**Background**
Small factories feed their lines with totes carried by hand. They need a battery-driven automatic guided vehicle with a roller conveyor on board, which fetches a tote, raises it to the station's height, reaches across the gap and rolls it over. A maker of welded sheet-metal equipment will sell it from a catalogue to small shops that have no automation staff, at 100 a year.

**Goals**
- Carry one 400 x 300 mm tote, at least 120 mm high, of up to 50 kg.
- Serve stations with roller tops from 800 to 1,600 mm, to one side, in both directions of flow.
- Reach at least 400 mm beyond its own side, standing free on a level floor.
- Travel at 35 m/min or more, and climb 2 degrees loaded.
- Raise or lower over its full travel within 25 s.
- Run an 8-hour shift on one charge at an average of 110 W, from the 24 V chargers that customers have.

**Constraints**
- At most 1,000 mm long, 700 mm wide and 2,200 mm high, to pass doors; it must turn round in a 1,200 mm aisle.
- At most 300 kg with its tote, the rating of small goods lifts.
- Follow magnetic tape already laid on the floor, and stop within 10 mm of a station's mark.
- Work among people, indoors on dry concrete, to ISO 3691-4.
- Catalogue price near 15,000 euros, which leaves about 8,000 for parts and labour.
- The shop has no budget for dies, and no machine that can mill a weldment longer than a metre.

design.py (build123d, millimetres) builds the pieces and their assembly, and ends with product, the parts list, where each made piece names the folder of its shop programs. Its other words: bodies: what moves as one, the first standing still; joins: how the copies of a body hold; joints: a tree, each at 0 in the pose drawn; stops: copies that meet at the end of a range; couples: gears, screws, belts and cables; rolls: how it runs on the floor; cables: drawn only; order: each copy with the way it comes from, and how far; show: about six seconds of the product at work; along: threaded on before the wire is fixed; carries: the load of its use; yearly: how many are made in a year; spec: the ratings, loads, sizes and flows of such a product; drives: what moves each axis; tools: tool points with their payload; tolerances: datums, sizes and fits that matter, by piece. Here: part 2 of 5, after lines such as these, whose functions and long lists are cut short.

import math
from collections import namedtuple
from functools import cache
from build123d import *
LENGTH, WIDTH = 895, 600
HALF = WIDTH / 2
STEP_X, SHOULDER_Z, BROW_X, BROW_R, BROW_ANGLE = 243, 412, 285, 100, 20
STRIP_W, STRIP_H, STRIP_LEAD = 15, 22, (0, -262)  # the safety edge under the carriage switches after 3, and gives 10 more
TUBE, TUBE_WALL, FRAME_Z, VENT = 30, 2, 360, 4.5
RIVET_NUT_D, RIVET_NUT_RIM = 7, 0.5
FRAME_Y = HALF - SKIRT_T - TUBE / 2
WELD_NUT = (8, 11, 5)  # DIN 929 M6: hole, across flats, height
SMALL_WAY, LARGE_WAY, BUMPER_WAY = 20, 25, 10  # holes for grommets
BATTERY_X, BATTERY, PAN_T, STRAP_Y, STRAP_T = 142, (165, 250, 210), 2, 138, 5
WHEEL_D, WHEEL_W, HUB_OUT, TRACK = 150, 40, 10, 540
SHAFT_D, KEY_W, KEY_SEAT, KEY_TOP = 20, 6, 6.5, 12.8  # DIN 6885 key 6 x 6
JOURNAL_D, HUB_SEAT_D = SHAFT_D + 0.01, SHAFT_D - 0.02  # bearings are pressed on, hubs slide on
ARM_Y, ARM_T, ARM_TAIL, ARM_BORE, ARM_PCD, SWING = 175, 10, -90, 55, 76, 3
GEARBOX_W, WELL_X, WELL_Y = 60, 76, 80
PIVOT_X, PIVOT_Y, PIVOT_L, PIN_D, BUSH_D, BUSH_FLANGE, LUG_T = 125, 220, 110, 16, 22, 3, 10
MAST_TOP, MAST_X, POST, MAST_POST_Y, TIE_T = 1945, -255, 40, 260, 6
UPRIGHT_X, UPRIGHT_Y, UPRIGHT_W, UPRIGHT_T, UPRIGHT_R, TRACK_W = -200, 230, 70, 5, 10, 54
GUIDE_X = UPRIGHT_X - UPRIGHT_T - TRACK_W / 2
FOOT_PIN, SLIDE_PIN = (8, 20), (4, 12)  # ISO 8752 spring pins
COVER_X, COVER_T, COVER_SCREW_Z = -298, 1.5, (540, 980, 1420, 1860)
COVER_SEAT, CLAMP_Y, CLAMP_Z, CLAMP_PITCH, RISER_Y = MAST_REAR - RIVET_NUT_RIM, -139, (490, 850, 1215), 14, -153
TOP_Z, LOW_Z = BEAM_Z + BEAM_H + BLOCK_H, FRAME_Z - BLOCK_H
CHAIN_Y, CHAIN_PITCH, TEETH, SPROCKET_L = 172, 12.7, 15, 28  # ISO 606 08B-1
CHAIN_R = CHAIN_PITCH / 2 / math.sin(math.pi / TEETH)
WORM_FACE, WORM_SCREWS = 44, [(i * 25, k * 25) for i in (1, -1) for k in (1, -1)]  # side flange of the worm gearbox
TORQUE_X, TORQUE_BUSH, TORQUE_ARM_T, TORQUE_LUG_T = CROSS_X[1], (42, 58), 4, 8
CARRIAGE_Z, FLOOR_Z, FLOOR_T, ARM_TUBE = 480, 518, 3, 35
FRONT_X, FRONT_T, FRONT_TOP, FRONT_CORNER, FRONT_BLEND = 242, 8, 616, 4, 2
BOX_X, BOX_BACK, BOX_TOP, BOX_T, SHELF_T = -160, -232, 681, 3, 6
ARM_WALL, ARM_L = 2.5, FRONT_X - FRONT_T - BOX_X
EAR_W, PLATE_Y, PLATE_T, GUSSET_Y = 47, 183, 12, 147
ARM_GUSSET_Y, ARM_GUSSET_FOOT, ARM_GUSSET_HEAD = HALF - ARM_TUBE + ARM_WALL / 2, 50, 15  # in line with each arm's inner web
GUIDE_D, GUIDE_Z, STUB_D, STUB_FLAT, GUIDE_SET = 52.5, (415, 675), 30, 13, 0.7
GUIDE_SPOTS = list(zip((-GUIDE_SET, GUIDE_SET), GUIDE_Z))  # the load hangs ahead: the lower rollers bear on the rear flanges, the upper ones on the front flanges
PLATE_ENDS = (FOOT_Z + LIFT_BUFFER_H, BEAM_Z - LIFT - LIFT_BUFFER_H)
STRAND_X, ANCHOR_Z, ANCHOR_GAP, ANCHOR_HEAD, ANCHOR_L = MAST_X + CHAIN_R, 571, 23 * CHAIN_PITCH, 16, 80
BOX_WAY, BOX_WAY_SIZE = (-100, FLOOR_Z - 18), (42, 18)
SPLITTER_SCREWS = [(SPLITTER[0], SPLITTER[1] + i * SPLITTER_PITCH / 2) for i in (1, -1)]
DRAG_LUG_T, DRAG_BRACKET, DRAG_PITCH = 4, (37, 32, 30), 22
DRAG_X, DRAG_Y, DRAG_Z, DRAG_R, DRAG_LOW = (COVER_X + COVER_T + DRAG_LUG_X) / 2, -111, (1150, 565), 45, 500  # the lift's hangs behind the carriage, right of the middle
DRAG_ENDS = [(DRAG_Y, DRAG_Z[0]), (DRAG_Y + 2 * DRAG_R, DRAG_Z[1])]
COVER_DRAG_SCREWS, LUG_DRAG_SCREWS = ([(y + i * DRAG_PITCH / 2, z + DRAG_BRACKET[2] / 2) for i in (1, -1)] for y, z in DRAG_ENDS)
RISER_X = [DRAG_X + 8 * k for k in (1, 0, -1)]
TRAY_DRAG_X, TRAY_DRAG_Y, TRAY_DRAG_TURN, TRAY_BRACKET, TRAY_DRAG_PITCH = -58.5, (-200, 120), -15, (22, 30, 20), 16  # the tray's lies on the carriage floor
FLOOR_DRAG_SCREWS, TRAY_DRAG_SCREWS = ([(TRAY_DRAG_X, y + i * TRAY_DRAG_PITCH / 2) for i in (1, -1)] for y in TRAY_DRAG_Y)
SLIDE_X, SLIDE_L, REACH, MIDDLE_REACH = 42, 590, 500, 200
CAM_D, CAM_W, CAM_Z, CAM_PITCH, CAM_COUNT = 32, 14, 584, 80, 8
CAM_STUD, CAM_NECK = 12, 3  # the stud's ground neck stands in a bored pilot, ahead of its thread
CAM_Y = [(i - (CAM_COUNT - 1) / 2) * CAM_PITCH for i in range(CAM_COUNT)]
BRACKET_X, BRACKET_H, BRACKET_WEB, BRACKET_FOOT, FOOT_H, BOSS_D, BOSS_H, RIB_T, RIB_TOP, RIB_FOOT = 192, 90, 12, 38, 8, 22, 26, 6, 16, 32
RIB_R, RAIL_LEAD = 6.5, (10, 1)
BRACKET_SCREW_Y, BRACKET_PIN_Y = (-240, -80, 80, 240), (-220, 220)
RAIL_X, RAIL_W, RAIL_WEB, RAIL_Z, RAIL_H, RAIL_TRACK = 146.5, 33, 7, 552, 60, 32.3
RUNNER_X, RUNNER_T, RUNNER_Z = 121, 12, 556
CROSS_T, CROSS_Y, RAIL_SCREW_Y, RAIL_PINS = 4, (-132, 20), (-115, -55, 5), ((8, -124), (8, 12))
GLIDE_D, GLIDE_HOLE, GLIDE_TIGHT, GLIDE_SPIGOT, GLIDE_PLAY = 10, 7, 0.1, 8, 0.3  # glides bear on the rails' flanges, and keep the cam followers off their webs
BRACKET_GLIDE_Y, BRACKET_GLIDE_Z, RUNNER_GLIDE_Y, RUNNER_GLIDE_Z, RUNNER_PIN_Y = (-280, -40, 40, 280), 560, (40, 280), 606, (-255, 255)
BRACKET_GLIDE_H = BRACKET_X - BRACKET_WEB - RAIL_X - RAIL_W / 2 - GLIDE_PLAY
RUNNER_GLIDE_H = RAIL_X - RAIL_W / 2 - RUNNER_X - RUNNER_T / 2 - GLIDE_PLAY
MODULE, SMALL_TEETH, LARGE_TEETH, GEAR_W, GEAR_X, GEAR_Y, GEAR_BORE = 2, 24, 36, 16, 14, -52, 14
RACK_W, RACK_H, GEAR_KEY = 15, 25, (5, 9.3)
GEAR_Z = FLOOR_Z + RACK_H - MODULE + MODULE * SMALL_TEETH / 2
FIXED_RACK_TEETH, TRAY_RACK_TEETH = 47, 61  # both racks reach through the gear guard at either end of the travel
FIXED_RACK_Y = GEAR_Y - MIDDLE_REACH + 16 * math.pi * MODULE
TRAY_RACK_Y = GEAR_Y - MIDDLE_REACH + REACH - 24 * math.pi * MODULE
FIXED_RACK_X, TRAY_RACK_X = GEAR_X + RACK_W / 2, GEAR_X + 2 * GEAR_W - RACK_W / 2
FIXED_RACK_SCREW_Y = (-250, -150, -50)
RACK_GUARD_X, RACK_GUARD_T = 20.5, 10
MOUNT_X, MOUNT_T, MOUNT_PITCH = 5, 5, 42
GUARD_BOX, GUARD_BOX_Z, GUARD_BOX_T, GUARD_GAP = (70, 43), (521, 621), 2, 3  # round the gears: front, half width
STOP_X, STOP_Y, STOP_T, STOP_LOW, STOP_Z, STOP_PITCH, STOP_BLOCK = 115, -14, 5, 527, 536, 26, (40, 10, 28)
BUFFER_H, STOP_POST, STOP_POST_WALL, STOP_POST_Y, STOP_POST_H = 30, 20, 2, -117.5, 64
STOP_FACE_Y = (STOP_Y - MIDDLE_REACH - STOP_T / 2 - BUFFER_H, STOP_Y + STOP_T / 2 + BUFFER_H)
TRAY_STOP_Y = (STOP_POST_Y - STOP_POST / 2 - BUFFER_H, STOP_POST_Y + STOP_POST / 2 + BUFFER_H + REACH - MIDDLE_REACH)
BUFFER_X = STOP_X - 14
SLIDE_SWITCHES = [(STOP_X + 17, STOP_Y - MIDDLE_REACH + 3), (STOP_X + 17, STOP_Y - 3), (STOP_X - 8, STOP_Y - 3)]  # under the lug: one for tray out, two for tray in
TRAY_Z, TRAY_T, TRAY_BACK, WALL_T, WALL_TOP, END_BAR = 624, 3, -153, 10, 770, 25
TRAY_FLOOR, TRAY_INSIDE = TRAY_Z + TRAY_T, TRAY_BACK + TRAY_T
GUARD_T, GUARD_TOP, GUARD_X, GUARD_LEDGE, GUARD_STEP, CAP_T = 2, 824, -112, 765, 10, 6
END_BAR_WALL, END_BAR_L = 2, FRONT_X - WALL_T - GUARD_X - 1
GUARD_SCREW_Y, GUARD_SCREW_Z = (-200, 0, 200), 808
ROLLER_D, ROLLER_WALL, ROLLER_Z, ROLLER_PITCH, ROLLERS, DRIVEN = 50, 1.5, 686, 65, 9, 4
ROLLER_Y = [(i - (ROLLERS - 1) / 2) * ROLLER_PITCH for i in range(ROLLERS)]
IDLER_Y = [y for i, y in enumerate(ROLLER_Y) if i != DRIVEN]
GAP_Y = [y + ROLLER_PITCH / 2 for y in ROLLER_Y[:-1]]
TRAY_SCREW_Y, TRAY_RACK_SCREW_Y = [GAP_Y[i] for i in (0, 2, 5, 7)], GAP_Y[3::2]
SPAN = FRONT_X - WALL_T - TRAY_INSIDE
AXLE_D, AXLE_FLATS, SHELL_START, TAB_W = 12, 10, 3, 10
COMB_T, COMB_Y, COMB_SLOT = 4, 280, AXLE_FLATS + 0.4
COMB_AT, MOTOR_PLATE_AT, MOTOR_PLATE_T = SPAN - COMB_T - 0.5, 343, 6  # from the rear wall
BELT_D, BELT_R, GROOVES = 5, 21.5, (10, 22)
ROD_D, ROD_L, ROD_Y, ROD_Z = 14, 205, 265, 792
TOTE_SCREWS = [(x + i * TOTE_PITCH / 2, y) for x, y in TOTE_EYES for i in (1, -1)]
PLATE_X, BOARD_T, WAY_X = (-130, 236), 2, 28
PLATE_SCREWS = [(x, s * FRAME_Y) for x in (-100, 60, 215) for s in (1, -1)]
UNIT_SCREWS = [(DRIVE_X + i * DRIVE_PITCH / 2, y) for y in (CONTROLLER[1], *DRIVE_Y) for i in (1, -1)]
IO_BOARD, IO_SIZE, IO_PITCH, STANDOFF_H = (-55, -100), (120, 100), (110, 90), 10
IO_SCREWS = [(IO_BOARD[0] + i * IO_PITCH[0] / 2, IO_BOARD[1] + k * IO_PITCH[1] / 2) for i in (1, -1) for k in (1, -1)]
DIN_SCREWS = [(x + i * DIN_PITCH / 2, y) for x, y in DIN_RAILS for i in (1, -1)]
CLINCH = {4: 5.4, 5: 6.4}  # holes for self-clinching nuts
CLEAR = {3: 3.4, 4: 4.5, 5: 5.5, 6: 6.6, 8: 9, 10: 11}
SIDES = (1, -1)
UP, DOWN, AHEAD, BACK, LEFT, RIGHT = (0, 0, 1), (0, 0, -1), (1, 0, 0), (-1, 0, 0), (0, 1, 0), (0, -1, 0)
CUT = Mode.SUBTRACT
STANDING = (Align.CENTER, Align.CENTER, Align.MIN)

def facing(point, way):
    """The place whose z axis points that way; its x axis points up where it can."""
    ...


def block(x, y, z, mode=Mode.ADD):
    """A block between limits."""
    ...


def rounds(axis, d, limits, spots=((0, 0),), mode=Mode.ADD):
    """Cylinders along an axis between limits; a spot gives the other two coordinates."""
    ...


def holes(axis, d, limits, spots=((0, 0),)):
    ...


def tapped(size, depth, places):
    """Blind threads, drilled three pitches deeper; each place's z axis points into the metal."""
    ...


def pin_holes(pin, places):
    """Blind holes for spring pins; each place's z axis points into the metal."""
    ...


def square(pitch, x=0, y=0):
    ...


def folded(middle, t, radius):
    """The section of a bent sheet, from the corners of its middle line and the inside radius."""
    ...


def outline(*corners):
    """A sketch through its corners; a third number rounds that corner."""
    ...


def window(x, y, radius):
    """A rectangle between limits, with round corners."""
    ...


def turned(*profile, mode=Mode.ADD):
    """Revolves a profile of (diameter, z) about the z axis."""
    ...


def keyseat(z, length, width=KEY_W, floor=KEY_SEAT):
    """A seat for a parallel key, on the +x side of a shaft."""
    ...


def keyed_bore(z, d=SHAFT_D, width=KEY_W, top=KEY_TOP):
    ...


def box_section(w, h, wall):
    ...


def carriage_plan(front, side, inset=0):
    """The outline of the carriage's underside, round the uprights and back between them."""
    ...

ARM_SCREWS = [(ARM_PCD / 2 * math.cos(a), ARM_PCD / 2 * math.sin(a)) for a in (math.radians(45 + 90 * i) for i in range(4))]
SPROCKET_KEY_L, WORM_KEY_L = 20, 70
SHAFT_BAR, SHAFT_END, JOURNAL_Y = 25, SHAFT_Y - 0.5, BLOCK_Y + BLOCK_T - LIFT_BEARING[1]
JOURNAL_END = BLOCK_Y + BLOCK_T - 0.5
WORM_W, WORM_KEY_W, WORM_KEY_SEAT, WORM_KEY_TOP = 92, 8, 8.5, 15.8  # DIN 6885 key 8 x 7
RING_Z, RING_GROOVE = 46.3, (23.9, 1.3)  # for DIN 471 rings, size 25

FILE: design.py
def lift_shaft(keys, rings=()):
    end = SHAFT_END
    with BuildPart() as shaft:
        half = [(SHAFT_BAR, JOURNAL_Y - 0.5), (SHAFT_BAR - 1, JOURNAL_Y), (JOURNAL_D, JOURNAL_Y), (JOURNAL_D, JOURNAL_END), (HUB_SEAT_D, JOURNAL_END + 0.5),
                (HUB_SEAT_D, end - 1), (HUB_SEAT_D - 2, end), (0, end)]
        turned(*half, *[(d, -z) for d, z in reversed(half)])
        for s in rings:
            near, far = s * RING_Z, s * (RING_Z + RING_GROOVE[1])
            turned((RING_GROOVE[0], near), (SHAFT_BAR, near), (SHAFT_BAR, far), (RING_GROOVE[0], far), mode=CUT)
        for key in keys:
            keyseat(*key)
        tapped(8, 16, [facing((0, 0, -end), UP), facing((0, 0, end), DOWN)])
    return shaft.part


TOP_KEYS = [(s * CHAIN_Y, SPROCKET_KEY_L, KEY_W, KEY_SEAT) for s in SIDES]
LOW_KEYS = TOP_KEYS + [(0, WORM_KEY_L, WORM_KEY_W, WORM_KEY_SEAT)]


@cache
def make_top_shaft():
    return lift_shaft(TOP_KEYS)


@cache
def make_lower_shaft():
    return lift_shaft(LOW_KEYS, SIDES)


# Carriage

@cache
def make_carriage_shelf():
    """The lid or the bottom of the rear box; it passes round the uprights and reaches into them, where it takes the chain anchors."""
    rear, ear, clear = GUIDE_X - EAR_W / 2, GUIDE_X + EAR_W / 2, UPRIGHT_X + 3
    inner, outer = UPRIGHT_Y - UPRIGHT_W - 3, UPRIGHT_Y + 3
    half = [(BOX_X, HALF), (BOX_BACK, HALF, 3), (BOX_BACK, outer), (clear, outer, 3), (clear, inner, 3), (ear, inner, 3), (ear, PLATE_Y), (rear, PLATE_Y)]
    with BuildPart() as shelf:
        extrude(outline(*half, *[(x, -y, *r) for x, y, *r in reversed(half)]), SHELF_T, dir=UP)
        holes("Z", CLEAR[8], (0, SHELF_T), [(STRAND_X, s * CHAIN_Y) for s in SIDES])
    return shelf.part


@cache
def make_box_wall():
    x, y, rear = -BOX_T / 2, HALF - BOX_T / 2, BOX_BACK - BOX_X
    with BuildPart() as wall:
        extrude(folded([(rear, -y), (x, -y), (x, y), (rear, y)], BOX_T, BOX_T), BOX_TOP - CARRIAGE_Z - 2 * SHELF_T, dir=UP)
        with BuildSketch(Plane.YZ):  # cable way
            with Locations((BOX_WAY[0], BOX_WAY[1] - CARRIAGE_Z - SHELF_T)):
                SlotOverall(*BOX_WAY_SIZE)
        extrude(amount=-BOX_T, mode=CUT)
        holes("X", 8, (-BOX_T, 0), [(y, z - CARRIAGE_Z - SHELF_T) for y, z in LUG_DRAG_SCREWS])  # for the key
    return wall.part


@cache
def make_gusset():
    rear, high = GUIDE_X - EAR_W / 2 + 6 - BOX_X + BOX_T, BOX_TOP - CARRIAGE_Z - 2 * SHELF_T
    with BuildPart() as gusset:
        extrude(Plane.XZ * outline((0, 0), (0, high), (rear, high), (rear, high - 25), (rear + 25, high - 45), (rear + 25, 20), (rear, 10), (rear, 0)), SHELF_T / 2, both=True)
    return gusset.part


@cache
def make_arm_gusset():
    """It backs the box wall behind an arm, and takes the pull of the arm's top into both shelves."""
    knee, high = FLOOR_Z - CARRIAGE_Z - SHELF_T, BOX_TOP - CARRIAGE_Z - 2 * SHELF_T
    with BuildPart() as gusset:
        extrude(Plane.XZ * outline((0, 0), (0, high), (-ARM_GUSSET_HEAD, high), (-ARM_GUSSET_FOOT, knee), (-ARM_GUSSET_FOOT, 0)), BOX_T / 2, both=True)
    return gusset.part


@cache
def make_roller_plate():
    """The flat in each hole sets the roller's stub, so that its side roller runs along the lift."""
    with BuildPart() as plate:
        block((-EAR_W / 2, EAR_W / 2), (-PLATE_T / 2, PLATE_T / 2), [z - CARRIAGE_Z for z in PLATE_ENDS])
        with BuildSketch(Plane.XZ, mode=Mode.PRIVATE) as hole:
            Circle(STUB_D / 2 + 0.1)
            split(bisect_by=Plane.XZ.offset(-STUB_FLAT - 0.1))
        for x, z in GUIDE_SPOTS:
            extrude(Pos(x, 0, z - CARRIAGE_Z) * hole.sketch, PLATE_T, both=True, mode=CUT)
    return plate.part


@cache
def make_drag_lug():
    half = DRAG_BRACKET[1] / 2
    with BuildPart() as lug:
        block((0, DRAG_LUG_T), (-half, half), (0, BOX_TOP - CARRIAGE_Z))
        holes("X", CLEAR[4], (0, DRAG_LUG_T), [(y - DRAG_ENDS[1][0], z - CARRIAGE_Z) for y, z in LUG_DRAG_SCREWS])
    return lug.part


@cache
def make_carriage_arm():
    with BuildPart() as arm:
        extrude(Plane.YZ * box_section(ARM_TUBE, ARM_TUBE, ARM_WALL), ARM_L)
        holes("Z", VENT, (-ARM_TUBE, 0), [(40, 0)])  # vent
    return arm.part


BRACKET_SCREWS, BRACKET_PINS = ([(SLIDE_X + s * (BRACKET_X - BRACKET_WEB / 2), y) for s in SIDES for y in ys] for ys in (BRACKET_SCREW_Y, BRACKET_PIN_Y))
STOP_SCREWS, TRAY_STOP_SCREWS = ([(x + i * STOP_PITCH / 2, y - s * STOP_BLOCK[1] / 2) for y, s in zip(faces, SIDES) for i in SIDES] for x, faces in ((BUFFER_X, STOP_FACE_Y), (STOP_X, TRAY_STOP_Y)))
LOOP_X, LOOP_Y = (TRAY_DRAG_X, MOUNT_X - 25), -246
FLOOR_WAYS = [(x, LOOP_Y) for x in LOOP_X]


@cache
def make_carriage_floor():
    with BuildPart() as floor:
        block((BOX_X, FRONT_X - FRONT_T), (-HALF, HALF), (-FLOOR_T, 0))
        through = (-FLOOR_T, 0)
        holes("Z", CLEAR[6], through, BRACKET_SCREWS)
        holes("Z", CLEAR[5], through, [(FIXED_RACK_X, y) for y in FIXED_RACK_SCREW_Y] + STOP_SCREWS)
        holes("Z", 12.5, through, SLIDE_SWITCHES)
        holes("Z", LARGE_WAY, through, FLOOR_WAYS)  # cable ways
        holes("Z", CLINCH[4], through, SPLITTER_SCREWS)
        holes("Z", CLEAR[4], through, FLOOR_DRAG_SCREWS)
        holes("Z", SLIDE_PIN[0], through, BRACKET_PINS)
    return floor.part


def front_plate_blank():
    with BuildPart() as blank:
        extrude(Plane.YZ * window((-HALF, HALF), (0, FRONT_TOP - CARRIAGE_Z), FRONT_CORNER), FRONT_T, dir=BACK)
    return blank.part


@cache
def make_front_plate():
    blank = front_plate_blank()
    with BuildPart() as plate:
        add(blank)
        fillet(plate.faces().sort_by(Axis.X)[-1].edges(), FRONT_BLEND)
    return plate.part


# Telescopic slide

@cache
def make_ribbed_bracket():
    """It lies on its back: x along the slide, y up from the foot, z toward the rail."""
    cam = CAM_Z - FLOOR_Z
    ribs = [y + CAM_PITCH / 2 for y in CAM_Y[:-1]]
    with BuildPart() as bracket:
        extrude(Plane.YZ * outline((0, 0), (BRACKET_H, 0), (BRACKET_H, RIB_TOP), (FOOT_H, RIB_FOOT), (FOOT_H, BRACKET_FOOT), (0, BRACKET_FOOT)), HALF, both=True)
        for a, b in zip([-WIDTH, *ribs], [*ribs, WIDTH]):
            extrude(Plane.XY.offset(BRACKET_WEB) * window((a + RIB_T / 2, b - RIB_T / 2), (FOOT_H, 2 * BRACKET_H), RIB_R), RIB_FOOT - BRACKET_WEB, dir=UP, mode=CUT)
        rounds("Z", BOSS_D, (BRACKET_WEB, BOSS_H), [(y, cam) for y in CAM_Y])
        holes("Z", CAM_STUD, (0, BOSS_H), [(y, cam) for y in CAM_Y])
        tapped(6, 15, [facing((y, 0, BRACKET_WEB / 2), LEFT) for y in BRACKET_SCREW_Y])
        pin_holes(SLIDE_PIN, [facing((y, 0, BRACKET_WEB / 2), LEFT) for y in BRACKET_PIN_Y])
        holes("Z", GLIDE_HOLE, (0, BRACKET_WEB), [(y, BRACKET_GLIDE_Z - FLOOR_Z) for y in BRACKET_GLIDE_Y])
    return bracket.part


@cache
def make_slide_rail():
    """An I-rail with a track in each side, and a lead-in at both ends of each track."""
    cam, half, end = CAM_Z - RAIL_Z, RAIL_TRACK / 2, SLIDE_L / 2
    run, rise = RAIL_LEAD
    track = [(-end, half + rise), (run - end, half), (end - run, half), (end, half + rise)]
    with BuildPart() as rail:
        block((-RAIL_W / 2, RAIL_W / 2), (-end, end), (0, RAIL_H))
        for s in SIDES:
            extrude(Plane.YZ.offset(s * RAIL_WEB / 2) * outline(*[(y, cam + z) for y, z in track], *[(y, cam - z) for y, z in reversed(track)]), RAIL_W, dir=(s, 0, 0), mode=CUT)
        tapped(5, 10, [facing((0, y, 0), UP) for y in RAIL_SCREW_Y])
        pin_holes(SLIDE_PIN, [facing((x, y, 0), UP) for x, y in RAIL_PINS])
    return rail.part


def glide(high):
    d, spigot = GLIDE_D, GLIDE_HOLE + GLIDE_TIGHT
    with BuildPart() as button:
        turned((0, -GLIDE_SPIGOT), (spigot - 1, -GLIDE_SPIGOT), (spigot, 0.5 - GLIDE_SPIGOT), (spigot, 0), (d, 0), (d, high - 1), (d - 3, high), (0, high))
    return button.part


@cache
def make_bracket_glide():
    return glide(BRACKET_GLIDE_H)


@cache
def make_runner_glide():
    return glide(RUNNER_GLIDE_H)


CROSS_PINS = [(SLIDE_X + s * RAIL_X + x, y) for s in SIDES for x, y in RAIL_PINS]


@cache
def make_cross_plate():
    with BuildPart() as plate:
        extrude(window((SLIDE_X - RAIL_X - 14, SLIDE_X + RAIL_X + 14), CROSS_Y, 4), CROSS_T, dir=DOWN)
        extrude(window((-92, GUARD_BOX[0]), (GEAR_Y - GUARD_BOX[1], GEAR_Y + GUARD_BOX[1]), 2 * GUARD_BOX_T), CROSS_T, dir=DOWN, mode=CUT)
        holes("Z", CLEAR[5], (-CROSS_T, 0), [(SLIDE_X + s * RAIL_X, y) for s in SIDES for y in RAIL_SCREW_Y])
        holes("Z", SLIDE_PIN[0], (-CROSS_T, 0), CROSS_PINS)
    return plate.part


MOUNT_SCREWS = [(i * MOUNT_PITCH / 2, k * MOUNT_PITCH / 2) for i in SIDES for k in SIDES]


@cache
def make_motor_mount():
    """It is also the back of the gear guard."""
    seat, (low, high), half = RAIL_Z - GEAR_Z, [z - GEAR_Z for z in GUARD_BOX_Z], GUARD_BOX[1]
    side = [(half, low), (half, seat), (half + 11, seat), (half + 11, seat + 12), (half, seat + 23), (half, high)]
    with BuildPart() as mount:
        extrude(Plane.YZ * outline(*side, *[(-y, z) for y, z in reversed(side)]), MOUNT_T, dir=AHEAD)
        holes("X", 30.3, (0, MOUNT_T))
        holes("X", CLEAR[5], (0, MOUNT_T), MOUNT_SCREWS)
    return mount.part


@cache
def make_stop_lug():
    low = STOP_LOW - RAIL_Z + CROSS_T
    with BuildPart() as lug:
        extrude(Plane.XZ * outline((-25, 0), (-25, low, 2), (25, low, 2), (25, 0)), STOP_T / 2, both=True)
    return lug.part


@cache
def make_stop_post():
    """The tray's two buffers meet it, whatever the gears do."""
    with BuildPart() as post:
        extrude(box_section(STOP_POST, STOP_POST, STOP_POST_WALL), STOP_POST_H)
    return post.part


@cache
def make_stop_block():
    """Its buffer sits on the face y = 0."""
    wide, t, high = STOP_BLOCK
    with BuildPart() as stop:
        extrude(Plane.XZ * outline((-wide / 2, 0), (wide / 2, 0), (wide / 2, high, 5), (-wide / 2, high, 5)), t, dir=RIGHT)
        holes("Y", 6, (-t, 0), [(0, STOP_Z - FLOOR_Z)])
        tapped(5, 11, [facing((i * STOP_PITCH / 2, -t / 2, 0), UP) for i in SIDES])
    return stop.part


@cache
def make_gear_guard():
    """It closes round both meshes, from 3 over the carriage's floor to 3 under the tray, which always covers it; the racks fill its notches."""
    t, (low, high) = GUARD_BOX_T, GUARD_BOX_Z
    rear, x, y = MOUNT_X + MOUNT_T, GUARD_BOX[0] - t / 2, GUARD_BOX[1] - t / 2
    with BuildPart() as guard:
        extrude(folded([(rear, -y), (x, -y), (x, y), (rear, y)], t, t), high - low, dir=UP)
        for rack_x, notch in ((FIXED_RACK_X, (low, FLOOR_Z + RACK_H + GUARD_GAP)), (TRAY_RACK_X, (TRAY_Z - RACK_H - GUARD_GAP, high))):
            block((rear, rack_x + RACK_W / 2 + GUARD_GAP), (-2 * y, 2 * y), [z - low for z in notch], CUT)
        holes("X", 8, (x - t, x + t), [(across, GEAR_Z - low + up) for across, up in [(0, 0), *MOUNT_SCREWS]])  # for the key
    return guard.part


BACKLASH, PRESSURE = 0.2, math.radians(20)


def spur_gear(teeth):
    """A tooth lies on +x, over the keyway (DIN 6885, 5 x 5)."""
    pitch_r = MODULE * teeth / 2
    base_r, tip_r, root_r = pitch_r * math.cos(PRESSURE), pitch_r + MODULE, pitch_r - 1.25 * MODULE
    involute = lambda r: math.tan(a := math.acos(min(base_r / r, 1))) - a
    half_angle = lambda r: (math.pi * MODULE / 2 - BACKLASH) / (2 * pitch_r) + involute(pitch_r) - involute(r)
    radii = [root_r + (tip_r - root_r) * i / 6 for i in range(7)]
    flank = [(r, -half_angle(r)) for r in radii] + [(r, half_angle(r)) for r in reversed(radii)]
    with BuildPart() as gear:
        with BuildSketch():
            Polygon(*[(r * math.cos(a + 2 * math.pi * k / teeth), r * math.sin(a + 2 * math.pi * k / teeth)) for k in range(teeth) for r, a in flank], align=None)
        extrude(amount=GEAR_W)
        keyed_bore((0, GEAR_W), GEAR_BORE, *GEAR_KEY)
    return gear.part


@cache
def make_small_gear():
    return spur_gear(SMALL_TEETH)


@cache
def make_large_gear():
    return spur_gear(LARGE_TEETH)


def rack(gaps, screws):
    """Its back lies on z = 0, and a gap at y = 0."""
    pitch, lean = math.pi * MODULE, math.tan(PRESSURE)
    mouth, root = (pitch / 2 + BACKLASH) / 2 + MODULE * lean, (pitch / 2 + BACKLASH) / 2 - 1.25 * MODULE * lean
    with BuildPart() as bar:
        block((-RACK_W / 2, RACK_W / 2), (-rack_length(gaps) / 2, rack_length(gaps) / 2), (0, RACK_H))
        with BuildSketch(Plane.YZ):
            with GridLocations(pitch, 1, gaps, 1):
                Polygon((-mouth, RACK_H), (-root, RACK_H - 2.25 * MODULE), (root, RACK_H - 2.25 * MODULE), (mouth, RACK_H), align=None)
        extrude(amount=RACK_W, both=True, mode=CUT)
        tapped(5, 11, [facing((0, y, 0), UP) for y in screws])
    return bar.part


def rack_length(gaps):
    return round(gaps * math.pi * MODULE) + 2


@cache
def make_fixed_rack():
    return rack(FIXED_RACK_TEETH, [y - FIXED_RACK_Y for y in FIXED_RACK_SCREW_Y])


@cache
def make_tray_rack():
    return rack(TRAY_RACK_TEETH, [TRAY_RACK_Y - y for y in TRAY_RACK_SCREW_Y])


@cache
def make_rack_guard():
    """The tray's rack goes in beside its gear and is moved over into mesh; this bar then fills the way that it came."""
    end = rack_length(TRAY_RACK_TEETH) / 2
    with BuildPart() as bar:
        block((-RACK_GUARD_T / 2, RACK_GUARD_T / 2), (-end, end), (-RACK_H, 0))
        tapped(5, 11, [facing((0, y - TRAY_RACK_Y, 0), DOWN) for y in TRAY_RACK_SCREW_Y[::2]])
    return bar.part


# Tray

@cache
def make_runner():
    high = TRAY_Z - RUNNER_Z
    with BuildPart() as runner:
        block((-RUNNER_T / 2, RUNNER_T / 2), (-SLIDE_L / 2, SLIDE_L / 2), (-high, 0))
        holes("X", CAM_STUD, (-RUNNER_T, RUNNER_T), [(y, CAM_Z - TRAY_Z) for y in CAM_Y])
        tapped(6, 15, [facing((0, y, 0), DOWN) for y in TRAY_SCREW_Y])
        pin_holes(SLIDE_PIN, [facing((0, y, 0), DOWN) for y in RUNNER_PIN_Y])
        holes("X", GLIDE_HOLE, (-RUNNER_T, RUNNER_T), [(y, RUNNER_GLIDE_Z - TRAY_Z) for y in RUNNER_GLIDE_Y])
    return runner.part


TRAY_WAY = (TRAY_DRAG_X, 80)
TRAY_RACK_SCREWS = [(TRAY_RACK_X, y) for y in TRAY_RACK_SCREW_Y] + [(RACK_GUARD_X, y) for y in TRAY_RACK_SCREW_Y[::2]]
RUNNER_PINS = [(SLIDE_X + s * RUNNER_X, y) for s in SIDES for y in RUNNER_PIN_Y]


@cache
def make_tray_floor():
    """The floor and the rear wall, which holds the axles."""
    t, end = TRAY_T, SLIDE_L / 2
    with BuildPart() as floor:
        extrude(Plane.XZ * folded([(TRAY_BACK + t / 2, GUARD_TOP - GUARD_T - TRAY_Z - 3), (TRAY_BACK + t / 2, t / 2), (FRONT_X, t / 2)], t, 4), end, both=True)
        for s in SIDES:  # the guard's end caps close these corners
            block((TRAY_BACK, GUARD_X + 0.5), (s * (end - CAP_T - 0.5), s * end), (0, GUARD_TOP), CUT)
        wall = (TRAY_BACK, TRAY_INSIDE)
        holes("X", CLEAR[8], wall, [(y, ROLLER_Z - TRAY_Z) for y in ROLLER_Y] + [(ROD_Y, ROD_Z - TRAY_Z)])
        holes("X", CLINCH[4], wall, [(y, GUARD_SCREW_Z - TRAY_Z) for y in GUARD_SCREW_Y])
        holes("Z", CLEAR[6], (0, t), [(SLIDE_X + s * RUNNER_X, y) for s in SIDES for y in TRAY_SCREW_Y])
        holes("Z", CLEAR[5], (0, t), [(FRONT_X - WALL_T / 2, y) for y in TRAY_SCREW_Y] + TRAY_RACK_SCREWS + TRAY_STOP_SCREWS)
        holes("Z", CLEAR[4], (0, t), TRAY_DRAG_SCREWS)
        holes("Z", SLIDE_PIN[0], (0, t), RUNNER_PINS)
        holes("Z", LARGE_WAY, (0, t), [TRAY_WAY])  # cable way
        holes("Z", CLINCH[4], (0, t), TOTE_SCREWS)
        with Locations(*[(GUARD_X - GUARD_T / 2, y, 0) for y in GAP_Y]):  # for the guard's tabs
            Box(2 * GUARD_T, TAB_W + 2, t, align=STANDING, mode=CUT)
    return floor.part


@cache
def make_end_bar():
    with BuildPart() as bar:
        extrude(Plane.YZ * box_section(END_BAR, END_BAR, END_BAR_WALL), END_BAR_L)
    return bar.part


@cache
def make_front_wall():
    high, end = WALL_TOP - TRAY_FLOOR, SLIDE_L / 2
    with BuildPart() as wall:
        extrude(Plane.YZ * outline((-end, 0), (end, 0), (end, high - 12), (end - 55, high), (55 - end, high), (-end, high - 12)), WALL_T, dir=AHEAD)
        tapped(5, 12, [facing((WALL_T / 2, y, 0), UP) for y in TRAY_SCREW_Y])
    return wall.part


def axle_slots(ys):
    """Slots for the flats of the rollers' axles, open upward and with a lead-in: they are the top edge of a plate that stands on the tray's floor."""
    low, top, half = ROLLER_Z - AXLE_D / 2 - TRAY_FLOOR, COMB_TOP, COMB_SLOT / 2
    return [corner for y in sorted(ys, reverse=True) for corner in
            ((y + half + 2, top), (y + half, top - 3), (y + half, low), (y - half, low), (y - half, top - 3), (y - half - 2, top))]


COMB_TOP = ROLLER_Z + 11 - TRAY_FLOOR


@cache
def make_roller_comb():
    bar, over = SLIDE_L / 2 - END_BAR - 0.5, END_BAR + 0.5
    end = [(bar, 0), (bar, over), (COMB_Y, over), (COMB_Y, COMB_TOP, 3)]
    with BuildPart() as comb:
        extrude(Plane.YZ * outline(*end, *axle_slots(IDLER_Y), *[(-y, *rest) for y, *rest in reversed(end)]), COMB_T, dir=AHEAD)
    return comb.part


@cache
def make_motor_roller_plate():
    """The motor roller's nut clamps its shaft here, and its lead leaves the hollow shaft in the room ahead."""
    with BuildPart() as plate:
        extrude(Plane.YZ * outline((30, 0), (30, 25), (18, COMB_TOP, 3), *axle_slots([0]), (-18, COMB_TOP, 3), (-30, 25), (-30, 0)), MOTOR_PLATE_T, dir=AHEAD)
    return plate.part


@cache
def make_belt_guard():
    """The stepped face of the rear wall; it drops over the rollers and hides the belts."""
    t = GUARD_T
    rear, upper, lower, top = TRAY_BACK - t / 2, GUARD_X - GUARD_STEP - t / 2, GUARD_X - t / 2, GUARD_TOP - t / 2
    with BuildPart() as guard:
        middle = [(rear, GUARD_SCREW_Z - 8), (rear, top), (upper, top), (upper, GUARD_LEDGE - t / 2), (lower, GUARD_LEDGE - t / 2), (lower, TRAY_FLOOR + 0.5)]
        extrude(Plane.XZ * folded([(x, z - TRAY_Z) for x, z in middle], t, t), SLIDE_L / 2 - CAP_T, both=True)
        with BuildSketch(Plane.YZ.offset(GUARD_X)):
            with Locations(*[(y, ROLLER_Z - TRAY_Z - 50) for y in ROLLER_Y]):
                SlotCenterToCenter(100, ROLLER_D + 3, rotation=90)
        extrude(amount=-t, mode=CUT)
        with Locations(*[(lower, y, 0) for y in GAP_Y]):  # tabs that stand in the floor
            Box(t, TAB_W, TRAY_T + 0.5, align=STANDING)
        holes("X", ROD_D + 0.4, (upper - t, upper + t), [(ROD_Y, ROD_Z - TRAY_Z)])
        holes("X", CLEAR[4], (rear - t, rear + t), [(y, GUARD_SCREW_Z - TRAY_Z) for y in GUARD_SCREW_Y])
    return guard.part


CAP_CHAMFER = 4


@cache
def make_guard_cap(side):
    rear, upper, high, ledge = TRAY_BACK - GUARD_T - GUARD_X, -GUARD_STEP, GUARD_TOP - TRAY_Z, GUARD_LEDGE - TRAY_Z
    with BuildPart() as cap:
        extrude(Plane.XZ * outline((rear, 0), (0, 0), (0, ledge, 3), (upper, ledge), (upper, high), (rear, high)), CAP_T, dir=(0, side, 0))
        chamfer(cap.edges().filter_by(Axis.X).group_by(Axis.Z)[-1].sort_by(Axis.Y)[-(side > 0)], CAP_CHAMFER)
    return cap.part


def make_left_guard_cap():
    return make_guard_cap(1)


def make_right_guard_cap():
    return make_guard_cap(-1)


@cache
def make_stop_rod():
    with BuildPart() as rod:
        turned((0, 0), (ROD_D - 1, 0), (ROD_D, 0.5), (ROD_D, ROD_L - 1.5), (ROD_D - 3, ROD_L), (0, ROD_L))
        tapped(8, 16, [facing((0, 0, 0), UP)])
    return rod.part


# Electrical plate and board

@cache
def make_electrical_plate():
    t, (rear, front), edge = BOARD_T, PLATE_X, FRAME_Y + 12
    with BuildPart() as plate:
        extrude(Plane.XZ * folded([(rear + t / 2, 20), (rear + t / 2, t / 2), (front, t / 2)], t, t), edge, both=True)
        extrude(window((52, 2 * front), (-STRAP_Y - 16, STRAP_Y + 16), 10), t, dir=UP, mode=CUT)  # the battery lifts out here
        for y in ((30, 160), (-155, -50)):  # cable ways
            extrude(window((WAY_X - 12, WAY_X + 12), y, 10), t, dir=UP, mode=CUT)
        through = (0, t)
        holes("Z", CLEAR[5], through, PLATE_SCREWS)
        holes("Z", CLINCH[4], through, UNIT_SCREWS + DIN_SCREWS)
        holes("Z", 4.2, through, IO_SCREWS)
    return plate.part


IO_T = 1.6


@cache
def make_io_board():
    with BuildPart() as board:
        with BuildSketch():
            Rectangle(*IO_SIZE)
            with GridLocations(*IO_PITCH, 2, 2):
                Circle(1.6, mode=CUT)
        extrude(amount=IO_T)
    return board.part


# Standard parts

def hexagon(flats, z, mode=Mode.ADD):
    with BuildSketch(Plane.XY.offset(z[0])) as section:
        RegularPolygon(flats / 2, 6, major_radius=False)
    extrude(section.sketch, z[1] - z[0], mode=mode)


@cache
def make_cap_screw(d, length):  # ISO 4762
    head, key = {4: (7, 3), 5: (8.5, 4), 6: (10, 5), 8: (13, 6), 10: (16, 8)}[d]
    with BuildPart() as screw:
        turned((0, -length), (d - 1.2, -length), (d, 0.6 - length), (d, 0), (head, 0), (head, 0.9 * d), (0.9 * head, d), (0, d))
        hexagon(key, (0.45 * d, d), CUT)
    return screw.part


@cache
def make_button_screw(d, length):  # ISO 7380
    head, high, key = {3: (5.7, 1.65, 2), 4: (7.6, 2.2, 2.5), 5: (9.5, 2.75, 3), 6: (10.5, 3.3, 4), 8: (14, 4.4, 5)}[d]
    with BuildPart() as screw:
        turned((0, -length), (0.8 * d, -length), (d, 0.1 * d - length), (d, 0), (head, 0), (head, 0.15 * high), (0.85 * head, 0.55 * high), (0.5 * head, high), (0, high))
        hexagon(key, (0.4 * high, high), CUT)
    return screw.part

@cache
def make_spring_pin(d, length):  # ISO 8752
    with BuildPart() as pin:
        turned((0.6 * d, 0), (0.85 * d, 0), (d, 0.15 * d), (d, length - 0.15 * d), (0.85 * d, length), (0.6 * d, length))
        block((0, d), (-0.05 * d, 0.05 * d), (0, length), CUT)
    return pin.part


@cache
def make_nut(d, flats, high):
    with BuildPart() as nut:
        hexagon(flats, (0, high))
        holes("Z", d, (0, high))
    return nut.part


@cache
def make_ring(bore, d, length):
    """A washer, spacer, standoff or bearing ring."""
    with BuildPart() as ring:
        rounds("Z", d, (0, length))
        holes("Z", bore, (0, length))
    return ring.part


@cache
def make_shim(length, width, t, slot, deep):
    """A pack of slotted shims, drawn as one"""
    with BuildPart() as shim:
        with BuildSketch():
            RectangleRounded(length, width, 3)
            with Locations((-length / 2, 0)):
                SlotOverall(2 * deep, slot, mode=CUT)
        extrude(amount=t)
    return shim.part


@cache
def make_clinch_nut(d):
    body = {4: 7.9, 5: 8.7}[d]
    with BuildPart() as nut:
        turned((d, -0.9), (CLINCH[d], -0.9), (CLINCH[d], 0), (body, 0), (body, 2), (d, 2))
    return nut.part


@cache
def make_weld_nut():  # DIN 929 M6
    hole, flats, high = WELD_NUT
    with BuildPart() as nut:
        hexagon(flats, (0, high))
        rounds("Z", hole - 0.1, (-0.8, 0))
        holes("Z", 6, (-0.8, high))
    return nut.part


@cache
def make_rivet_nut():
    with BuildPart() as nut:
        turned((5, -10), (RIVET_NUT_D, -10), (RIVET_NUT_D, 0), (9, 0), (9, RIVET_NUT_RIM), (5, RIVET_NUT_RIM))
    return nut.part


@cache
def make_grommet(d, t):
    """For a hole in a panel that lies from z = 0 to t."""
    with BuildPart() as grommet:
        turned((d - 4, -1.5), (d + 3, -1.5), (d + 3, 0), (d, 0), (d, t), (d + 3, t), (d + 3, t + 1.5), (d - 4, t + 1.5))
    return grommet.part


@cache
def make_oval_grommet():
    """It grips the three cables where they enter the carriage."""
    with BuildPart() as grommet:
        for grow, low, high in ((3, -4, 0), (0, 0, BOX_T), (3, BOX_T, BOX_T + 4)):
            with BuildSketch(Plane.XY.offset(low)):
                SlotOverall(BOX_WAY_SIZE[0] + grow, BOX_WAY_SIZE[1] + grow)
            extrude(amount=high - low)
        holes("Z", 5, (-4, BOX_T + 4), [(10 * k, 0) for k in (-1, 0, 1)])
    return grommet.part


@cache
def make_cable_bush():
    with BuildPart() as bush:
        turned((6, -8), (BUMPER_WAY, -8), (BUMPER_WAY, 0), (14, 0), (14, 1.5), (6, 1.5))
    return bush.part


@cache
def make_cable_clamp():
    """Its foot lies on x = 0."""
    with BuildPart() as clamp:
        block((0, 31), (RISER_Y - CLAMP_Y - 7, 6), (-13, 13))
        holes("Z", 5, (-13, 13), [(x - COVER_X - COVER_T, RISER_Y - CLAMP_Y) for x in RISER_X])
        holes("X", 4, (0, 10), [(0, i * CLAMP_PITCH / 2) for i in SIDES])
    return clamp.part


@cache
def make_lift_drag_bracket():
    """Its side lies on x = 0, and the links hang from z = 0."""
    (wide, deep, high), middle = DRAG_BRACKET, DRAG_X - COVER_X - COVER_T
    with BuildPart() as bracket:
        block((0, wide - 2), (-9, 9), (0, high))
        block((0, 12), (-deep / 2, deep / 2), (0, high))
        block((middle - 12, middle + 12), (-4.5, 4.5), (0, high), CUT)
        holes("X", 4, (0, 12), [(i * DRAG_PITCH / 2, high / 2) for i in SIDES])
    return bracket.part


@cache
def make_tray_drag_bracket():
    """Its foot lies on z = 0, and the links leave along y."""
    wide, length, high = TRAY_BRACKET
    with BuildPart() as bracket:
        Box(wide, length, high, align=STANDING)
        block((3 - wide / 2, wide / 2 - 3), (-length, length), (6, high - 6), CUT)
        holes("Z", 4, (0, 6), [(0, i * TRAY_DRAG_PITCH / 2) for i in SIDES])
    return bracket.part


@cache
def make_clip():  # DIN 6799, size 12
    with BuildPart() as clip:
        rounds("Z", 23, (0, 1.3))
        holes("Z", 12, (0, 1.3))
        block((0, 12), (-5.2, 5.2), (0, 1.3), CUT)
    return clip.part


@cache
def make_retaining_ring(groove, d, lugs):  # DIN 471
    with BuildPart() as ring:
        rounds("Z", d, (0, 1.2))
        block((groove / 2 - 1, lugs), (-4, 4), (0, 1.2))
        holes("Z", groove, (0, 1.2))
        block((0, lugs), (-1, 1), (0, 1.2), CUT)
    return ring.part


@cache
def make_key(length, width=KEY_W, high=KEY_W):  # DIN 6885 form A, on the +x side of its shaft
    with BuildPart() as key:
        with BuildSketch(Plane.YZ):
            SlotOverall(length, width, rotation=90)
        extrude(amount=high)
    return key.part


@cache
def make_strap_rod():
    with BuildPart() as rod:
        rounds("Z", 6, (-235, 0))
    return rod.part


@cache
def make_pivot_bush():
    with BuildPart() as bush:
        turned((PIN_D + 0.02, -BUSH_FLANGE), (28, -BUSH_FLANGE), (28, 0), (BUSH_D, 0), (BUSH_D, 17), (PIN_D + 0.02, 17))
    return bush.part


@cache
def make_buffer(high):
    with BuildPart() as buffer:
        turned((0, -8), (6, -8), (6, 0), (20, 0), (20, high - 2), (16, high), (0, high))
    return buffer.part


@cache
def make_cam_follower():
    """Its collar bears on z = 0. Ring and stud are drawn as one"""
    with BuildPart() as cam:
        turned((0, -RUNNER_T), (CAM_STUD, -RUNNER_T), (CAM_STUD, 0), (21, 0), (21, 1), (CAM_D, 1), (CAM_D, CAM_W + 0.5), (CAM_D - 1, CAM_W + 1), (0, CAM_W + 1))
        hexagon(6, (CAM_W - 3, CAM_W + 1), CUT)
    return cam.part


GUIDE_OUT = UPRIGHT_Y - UPRIGHT_T - PLATE_Y - PLATE_T - 0.3  # the side rollers are set at the mast's narrowest place


@cache
def make_guide_stud():
    """The weld-in stub of a combined roller, with the side roller that runs on the web. The two are drawn as one, and the rollers,
    which are off while the carriage is welded and coated, go in with it"""
    with BuildPart() as stud:
        turned((0, 4 - PLATE_T), (STUB_D - 2, 4 - PLATE_T), (STUB_D, 5 - PLATE_T), (STUB_D, 0), (40, 0), (40, 5), (30, 5), (30, 22), (36, 22), (36, GUIDE_OUT - 3), (0, GUIDE_OUT - 3))
        block((STUB_FLAT, STUB_D), (-STUB_D, STUB_D), (-PLATE_T, 0), CUT)
        rounds("Y", 20, (-7, 7), [(0, GUIDE_OUT - 10)])
    return stud.part


@cache
def make_guide_ring():
    with BuildPart() as ring:
        turned((30.06, 5.05), (GUIDE_D - 4, 5.05), (GUIDE_D, 7), (GUIDE_D, 20), (GUIDE_D - 4, 21.95), (30.06, 21.95))
    return ring.part


@cache
def make_sprocket():
    with BuildPart() as sprocket:
        with BuildSketch():
            Circle(CHAIN_R + 3)
            with PolarLocations(CHAIN_R, TEETH):
                Circle(4.4, mode=CUT)
                Polygon((0, -4.4), (6, -7), (6, 7), (0, 4.4), align=None, mode=CUT)
        extrude(amount=3.6, both=True)
        end = SPROCKET_L / 2
        turned((0, -end), (26, -end), (26, 1 - end), (45, 1 - end), (45, end), (0, end))
        keyed_bore((-end, end))
    return sprocket.part


CHAIN_RUN = TOP_Z - LOW_Z


@cache
def make_chain():
    """Two rows of plates with the rollers between them, 241 links from anchor to anchor. The rear strand and both wraps are drawn as one piece that stands still;
    the two front runs, which lengthen and shorten with the lift, stand among the cables"""
    gaps = [(z + 4.25, z + CHAIN_PITCH - 4.25) for z in (k * CHAIN_PITCH for k in range(int(CHAIN_RUN / CHAIN_PITCH)))]
    frame = lambda half, z: Wire.make_polygon([(0, -half, z[0]), (0, half, z[0]), (0, half, z[1]), (0, -half, z[1])])
    with BuildPart() as turn:
        with BuildSketch(Plane.XZ.offset(4), Plane.XZ.offset(-8)):
            Circle(CHAIN_R + 5.9)
            Circle(CHAIN_R - 5.9, mode=CUT)
        extrude(amount=4)
        with BuildSketch(Plane.XZ):
            with PolarLocations(CHAIN_R, TEETH // 2, 18, 360 / TEETH * (TEETH // 2)):
                Circle(4.25)
        extrude(amount=4, both=True)
        split(bisect_by=Plane.XY)
    strand = Solid.extrude(Pos(-CHAIN_R - 5.9, 0, 0) * Face(frame(8, (0, CHAIN_RUN)), [frame(4, z) for z in gaps]), (11.8, 0, 0))
    return strand.fuse(Pos(0, 0, CHAIN_RUN) * turn.part, Rot(0, 180, 0) * turn.part)


@cache
def make_chain_anchor():
    """The chain's pin lies on the origin, and the thread points to +z."""
    with BuildPart() as anchor:
        extrude(Plane.XZ * outline((-6, -6, 5), (6, -6, 5), (6, ANCHOR_HEAD), (-6, ANCHOR_HEAD)), 3.75, both=True)
        turned((0, ANCHOR_HEAD - 6), (8, ANCHOR_HEAD - 6), (8, ANCHOR_HEAD + ANCHOR_L - 0.6), (6.8, ANCHOR_HEAD + ANCHOR_L), (0, ANCHOR_HEAD + ANCHOR_L))
        holes("Y", 4.5, (-4, 4))
    return anchor.part


@cache
def make_belt():
    with BuildPart() as belt:
        with BuildSketch(mode=Mode.PRIVATE) as loop:
            SlotCenterToCenter(ROLLER_PITCH, 2 * BELT_R, rotation=90)
        with BuildSketch(Plane(loop.wire() @ 0, z_dir=loop.wire() % 0)):
            Circle(BELT_D / 2)
        sweep(path=loop.wire())
    return belt.part


# Bought units

@cache
def make_castor_plate(castor):
    half, race = castor.pitch / 2 + 10, castor.pitch + 2
    with BuildPart() as plate:
        extrude(window((-half, half), (-half, half), 8), 4, dir=DOWN)
        turned((0, -4), (race, -4), (race, -10), (16, -10), (16, -16), (24, -16), (24, -19), (0, -19))  # upper race and king pin
        holes("Z", CLEAR[8], (-4, 0), square(castor.pitch))
    return plate.part


@cache
def make_castor_fork(castor):
    axle, race, inside = castor.d / 2 - castor.high, castor.pitch + 2, castor.wide / 2 + 1
    with BuildPart() as fork:
        turned((16.1, -10.05), (race, -10.05), (race, -15.95), (16.1, -15.95))
        for s in SIDES:
            extrude(Plane.XZ.offset(-s * inside) * outline((19, -15), (-21, -15), (-castor.trail - 14, axle - 12, 10), (-castor.trail + 10, axle - 12, 10)), 3, dir=(0, s, 0))
        rounds("Y", 12, (-inside - 5, inside + 5), [(-castor.trail, axle)])
    return fork.part


@cache
def make_castor_wheel(castor):
    d, w = castor.d, castor.wide / 2
    half = [(12.06, w + 0.9), (22, w + 0.9), (22, w - 4), (d - 20, w - 4), (d - 20, w), (d - 6, w), (d, w - 5)]
    with BuildPart() as wheel:
        turned(*half, *[(size, -z) for size, z in reversed(half)])
    return wheel.part


@cache
def make_drive_wheel():
    """Its hub stands out toward the bearings, so that the end screw lies inside the tyre."""
    near, far = HUB_OUT, HUB_OUT + WHEEL_W
    with BuildPart() as wheel:
        turned((0, 0), (46, 0), (46, near + 12), (112, near + 12), (112, near), (WHEEL_D - 6, near), (WHEEL_D, near + 3), (WHEEL_D, far - 3), (WHEEL_D - 6, far),
               (112, far), (112, far - 16), (46, far - 16), (46, WHEEL_W), (0, WHEEL_W))
        keyed_bore((0, WHEEL_W))
    return wheel.part


BRAKE_SOCKET = 17


def servo(start, length, lever):
    """A 60 mm servo along +x: flange, stator, brake and encoder cap, with a socket each for phases, encoder and brake. The brake's release lever points the given way; it is drawn fast to the brake"""
    for a, b, side in ((0, 10, 60), (10, length - 62, 57), (length - 62, length - 22, 60)):
        extrude(Plane.YZ.offset(start[0] + a) * window((start[1] - side / 2, start[1] + side / 2), (start[2] - side / 2, start[2] + side / 2), 7), b - a, dir=AHEAD)
    rounds("X", 54, (start[0] + length - 22, start[0] + length), [start[1:]])
    rounds("X", 16, (start[0] + length, start[0] + length + 10), [(start[1] + s * 14, start[2]) for s in SIDES])
    rounds("X", 10, (start[0] + length, start[0] + length + 10), [(start[1], start[2] + BRAKE_SOCKET)])
    with Locations(facing((start[0] + length - 42, *start[1:]), lever)):
        Cylinder(3, 50, align=STANDING)
        with Locations((0, 0, 42)):
            Cylinder(7, 14, align=STANDING)


def hollow_output(length, d=28, bore=SHAFT_D, key=(KEY_W, KEY_TOP)):
    """The hollow output of a gearbox, with the seat of its wheel inside the case."""
    turned((0, -length), (d, -length), (d, 10 - length), (50, 10 - length), (50, -10), (d, -10), (d, 0), (0, 0))
    keyed_bore((-length, 0), bore, *key)


def output_room(length, lead):
    turned((0, -length), (28.06, -length), (28.06, 9.95 - length), (51, 9.95 - length), (51, -9.95), (28.06, -9.95), (28.06, lead), (0, lead), mode=CUT)


@cache
def make_wheel_motor():
    """The face of the gearbox lies on z = 0; the motor stands along +x."""
    with BuildPart() as motor:
        extrude(window((-40, 50), (-40, 40), 10), GEARBOX_W - 1, dir=DOWN)
        rounds("Z", ARM_BORE - 0.04, (0, 3))
        servo((50, 0, -GEARBOX_W / 2 - 1), 135, DOWN)
        output_room(GEARBOX_W, 4)
        holes("Z", 6, (-15, 0), ARM_SCREWS)
    return motor.part


@cache
def make_wheel_output():
    with BuildPart() as output:
        hollow_output(GEARBOX_W)
    return output.part


@cache
def make_lift_motor():
    """A size 50 worm gearbox that rides on its shaft; the motor lies along +x. With the rear panel off and the brake released, the worm's hexagon
    winds the carriage up by 1.9 mm a turn, to free the deck of a dead vehicle. The hexagon is drawn fast to the case"""
    with BuildPart() as motor:
        block((-58, 58), (-WORM_FACE, WORM_FACE), (50, 60))
        extrude(Plane.XZ * outline((-52, 50), (52, 50), (52, -82, 12), (-52, -82, 12)), 38, both=True)
        rounds("Y", 85, (-WORM_FACE, WORM_FACE))
        rounds("X", 58, (52, 72), [(0, -50)])
        servo((72, 0, -50), 160, RIGHT)
        with BuildSketch(Plane.YZ.offset(-52)):
            with Locations((0, -50)):
                RegularPolygon(13 / 2, 6, major_radius=False)
        extrude(amount=-22)
        with Locations(facing((0, WORM_W / 2, 0), LEFT)):
            with Locations((0, 0, -WORM_W / 2)):
                Cylinder(20.03, WORM_W, mode=CUT)
                Cylinder(25.5, WORM_W - 19.9, mode=CUT)
        holes("Y", 8, (WORM_FACE - 12, WORM_FACE), WORM_SCREWS)
    return motor.part


@cache
def make_torque_arm():
    """It keeps the gearbox from turning, and leaves it free to follow the shaft. Plate and rubber bush are drawn as one"""
    reach, plate = TORQUE_X - MAST_X, (WORM_FACE, WORM_FACE + TORQUE_ARM_T)
    with BuildPart() as arm:
        rounds("Y", 90, plate)
        extrude(Plane.XZ.offset(-WORM_FACE) * outline((10, -42), (reach, -15), (reach, 15), (10, 42)), TORQUE_ARM_T, dir=LEFT)
        rounds("Y", 34, (TORQUE_BUSH[0] + 1, TORQUE_BUSH[1] - 1), [(reach, 0)])
        rounds("Y", 16, TORQUE_BUSH, [(reach, 0)])
        holes("Y", 48, plate)
        holes("Y", CLEAR[8], plate, WORM_SCREWS)
        holes("Y", 8.4, TORQUE_BUSH, [(reach, 0)])
    return arm.part


@cache
def make_lift_output():
    with BuildPart() as output:
        hollow_output(WORM_W, 40, SHAFT_BAR + 0.02, (WORM_KEY_W, WORM_KEY_TOP))
    return output.part


@cache
def make_slide_motor():
    """The face of the worm gearbox lies on x = 0; the motor lies along +y. From under the tray, a socket on the worm's hexagon winds the tray back
    by 3.8 mm a turn, to free what it has caught. The hexagon is drawn fast to the case"""
    with BuildPart() as motor:
        extrude(Plane.YZ * window((-30, 30), (-30, 48), 6), 50, dir=BACK)
        rounds("X", 30, (0, 3))
        rounds("Y", 48, (30, 118), [(-25, 22)])
        rounds("Y", 42, (118, 134), [(-25, 22)])  # Hall encoder
        with BuildSketch(Plane.XZ.offset(30)):
            with Locations((-25, 22)):
                RegularPolygon(8 / 2, 6, major_radius=False)
        extrude(amount=12)
        holes("X", GEAR_BORE + 0.06, (-10, 3))
        holes("X", 31, (-30.05, -9.95))
        holes("X", 5, (-9, 0), MOUNT_SCREWS)
    return motor.part


SLIDE_SHAFT, GEAR_KEY_L, GEAR_KEY_SEAT = GEAR_X + 2 * GEAR_W - MOUNT_X, 28, 4


@cache
def make_slide_output():
    first, d = GEAR_X - MOUNT_X, GEAR_BORE - 0.04
    with BuildPart() as output:
        turned((0, -30), (30, -30), (30, -10), (GEAR_BORE, -10), (GEAR_BORE, 4), (20, 4), (20, first), (d, first), (d, SLIDE_SHAFT - 1), (d - 1, SLIDE_SHAFT - 0.5), (0, SLIDE_SHAFT - 0.5))
        keyseat(first + GEAR_W, GEAR_KEY_L, GEAR_KEY[0], GEAR_KEY_SEAT)
        holes("Z", 5, (SLIDE_SHAFT - 14, SLIDE_SHAFT))
    return output.part


IDLER_END, MOTOR_END, MOTOR_TIP = COMB_AT - 4, MOTOR_PLATE_AT - 4, MOTOR_PLATE_AT + MOTOR_PLATE_T + 8


def axle_flats(start):
    """They stand upright in their slot."""
    for s in SIDES:
        block((-AXLE_D, AXLE_D), (s * AXLE_FLATS / 2, s * AXLE_D), (start, SPAN), CUT)


def belt_grooves():
    with Locations(*[(0, 0, SHELL_START + z) for z in GROOVES]):
        Torus(BELT_R + 0.5, BELT_D / 2 + 0.5, mode=CUT)
    with BuildSketch(Plane.XZ) as mouths:
        with Locations(*[(BELT_R + 5.5, SHELL_START + z) for z in GROOVES]):
            Rectangle(10, BELT_D + 1)
    revolve(mouths.sketch, Axis.Z, mode=CUT)


def roller_shell(end, *inside):
    """The tube of a roller with its two bearing heads; the longer head has the belt grooves."""
    bore, head = AXLE_D + 0.06, SHELL_START + 45
    turned((bore, SHELL_START), (ROLLER_D, SHELL_START), (ROLLER_D, end), (bore, end), (bore, end - 15), (ROLLER_D - 2 * ROLLER_WALL, end - 15),
           *inside, (ROLLER_D - 2 * ROLLER_WALL, head), (bore, head))
    belt_grooves()


@cache
def make_roller_tube():
    with BuildPart() as tube:
        roller_shell(IDLER_END)
    return tube.part


@cache
def make_roller_axle():
    d, near, far, end = AXLE_D, SHELL_START + 45.05, IDLER_END - 15.05, COMB_AT + COMB_T - 0.5
    with BuildPart() as axle:
        turned((0, 0), (d, 0), (d, near), (d + 2, near), (d + 2, far), (d, far), (d, end), (0, end))
        axle_flats(COMB_AT - 2)
        holes("Z", 8, (0, 16))
    return axle.part


@cache
def make_roller_motor():
    """The axle of the motor roller, with the motor, its brake and its planetary gear. The lead leaves through the threaded end."""
    with BuildPart() as motor:
        turned((0, 0), (AXLE_D, 0), (AXLE_D, 90), (44, 90), (44, MOTOR_END - 15.05), (AXLE_D, MOTOR_END - 15.05), (AXLE_D, MOTOR_END + 1), (20, MOTOR_END + 1), (20, MOTOR_PLATE_AT),
               (AXLE_D, MOTOR_PLATE_AT), (AXLE_D, MOTOR_TIP), (0, MOTOR_TIP))
        axle_flats(MOTOR_PLATE_AT)
        holes("Z", 8, (0, 16))
        holes("Z", 5.5, (MOTOR_TIP - 10, MOTOR_TIP))
    return motor.part


@cache
def make_roller_shell():
    inside = ROLLER_D - 2 * ROLLER_WALL
    with BuildPart() as shell:
        roller_shell(MOTOR_END, (inside, 89.95), (30, 89.95), (30, 80), (inside, 80))
    return shell.part


@cache
def make_contact_strip():
    """A hollow safety edge in one closed loop, under the whole outline of the carriage. It is drawn solid"""
    x, y = STRIP_LEAD
    with BuildPart() as strip:
        extrude(carriage_plan(STEP_X, HALF), STRIP_H, dir=UP)
        extrude(carriage_plan(STEP_X, HALF, STRIP_W), STRIP_H, dir=UP, mode=CUT)
        block((x - 8, x + 8), (STRIP_W - HALF, y + 8), (0, 8))  # its lead leaves here
    return strip.part
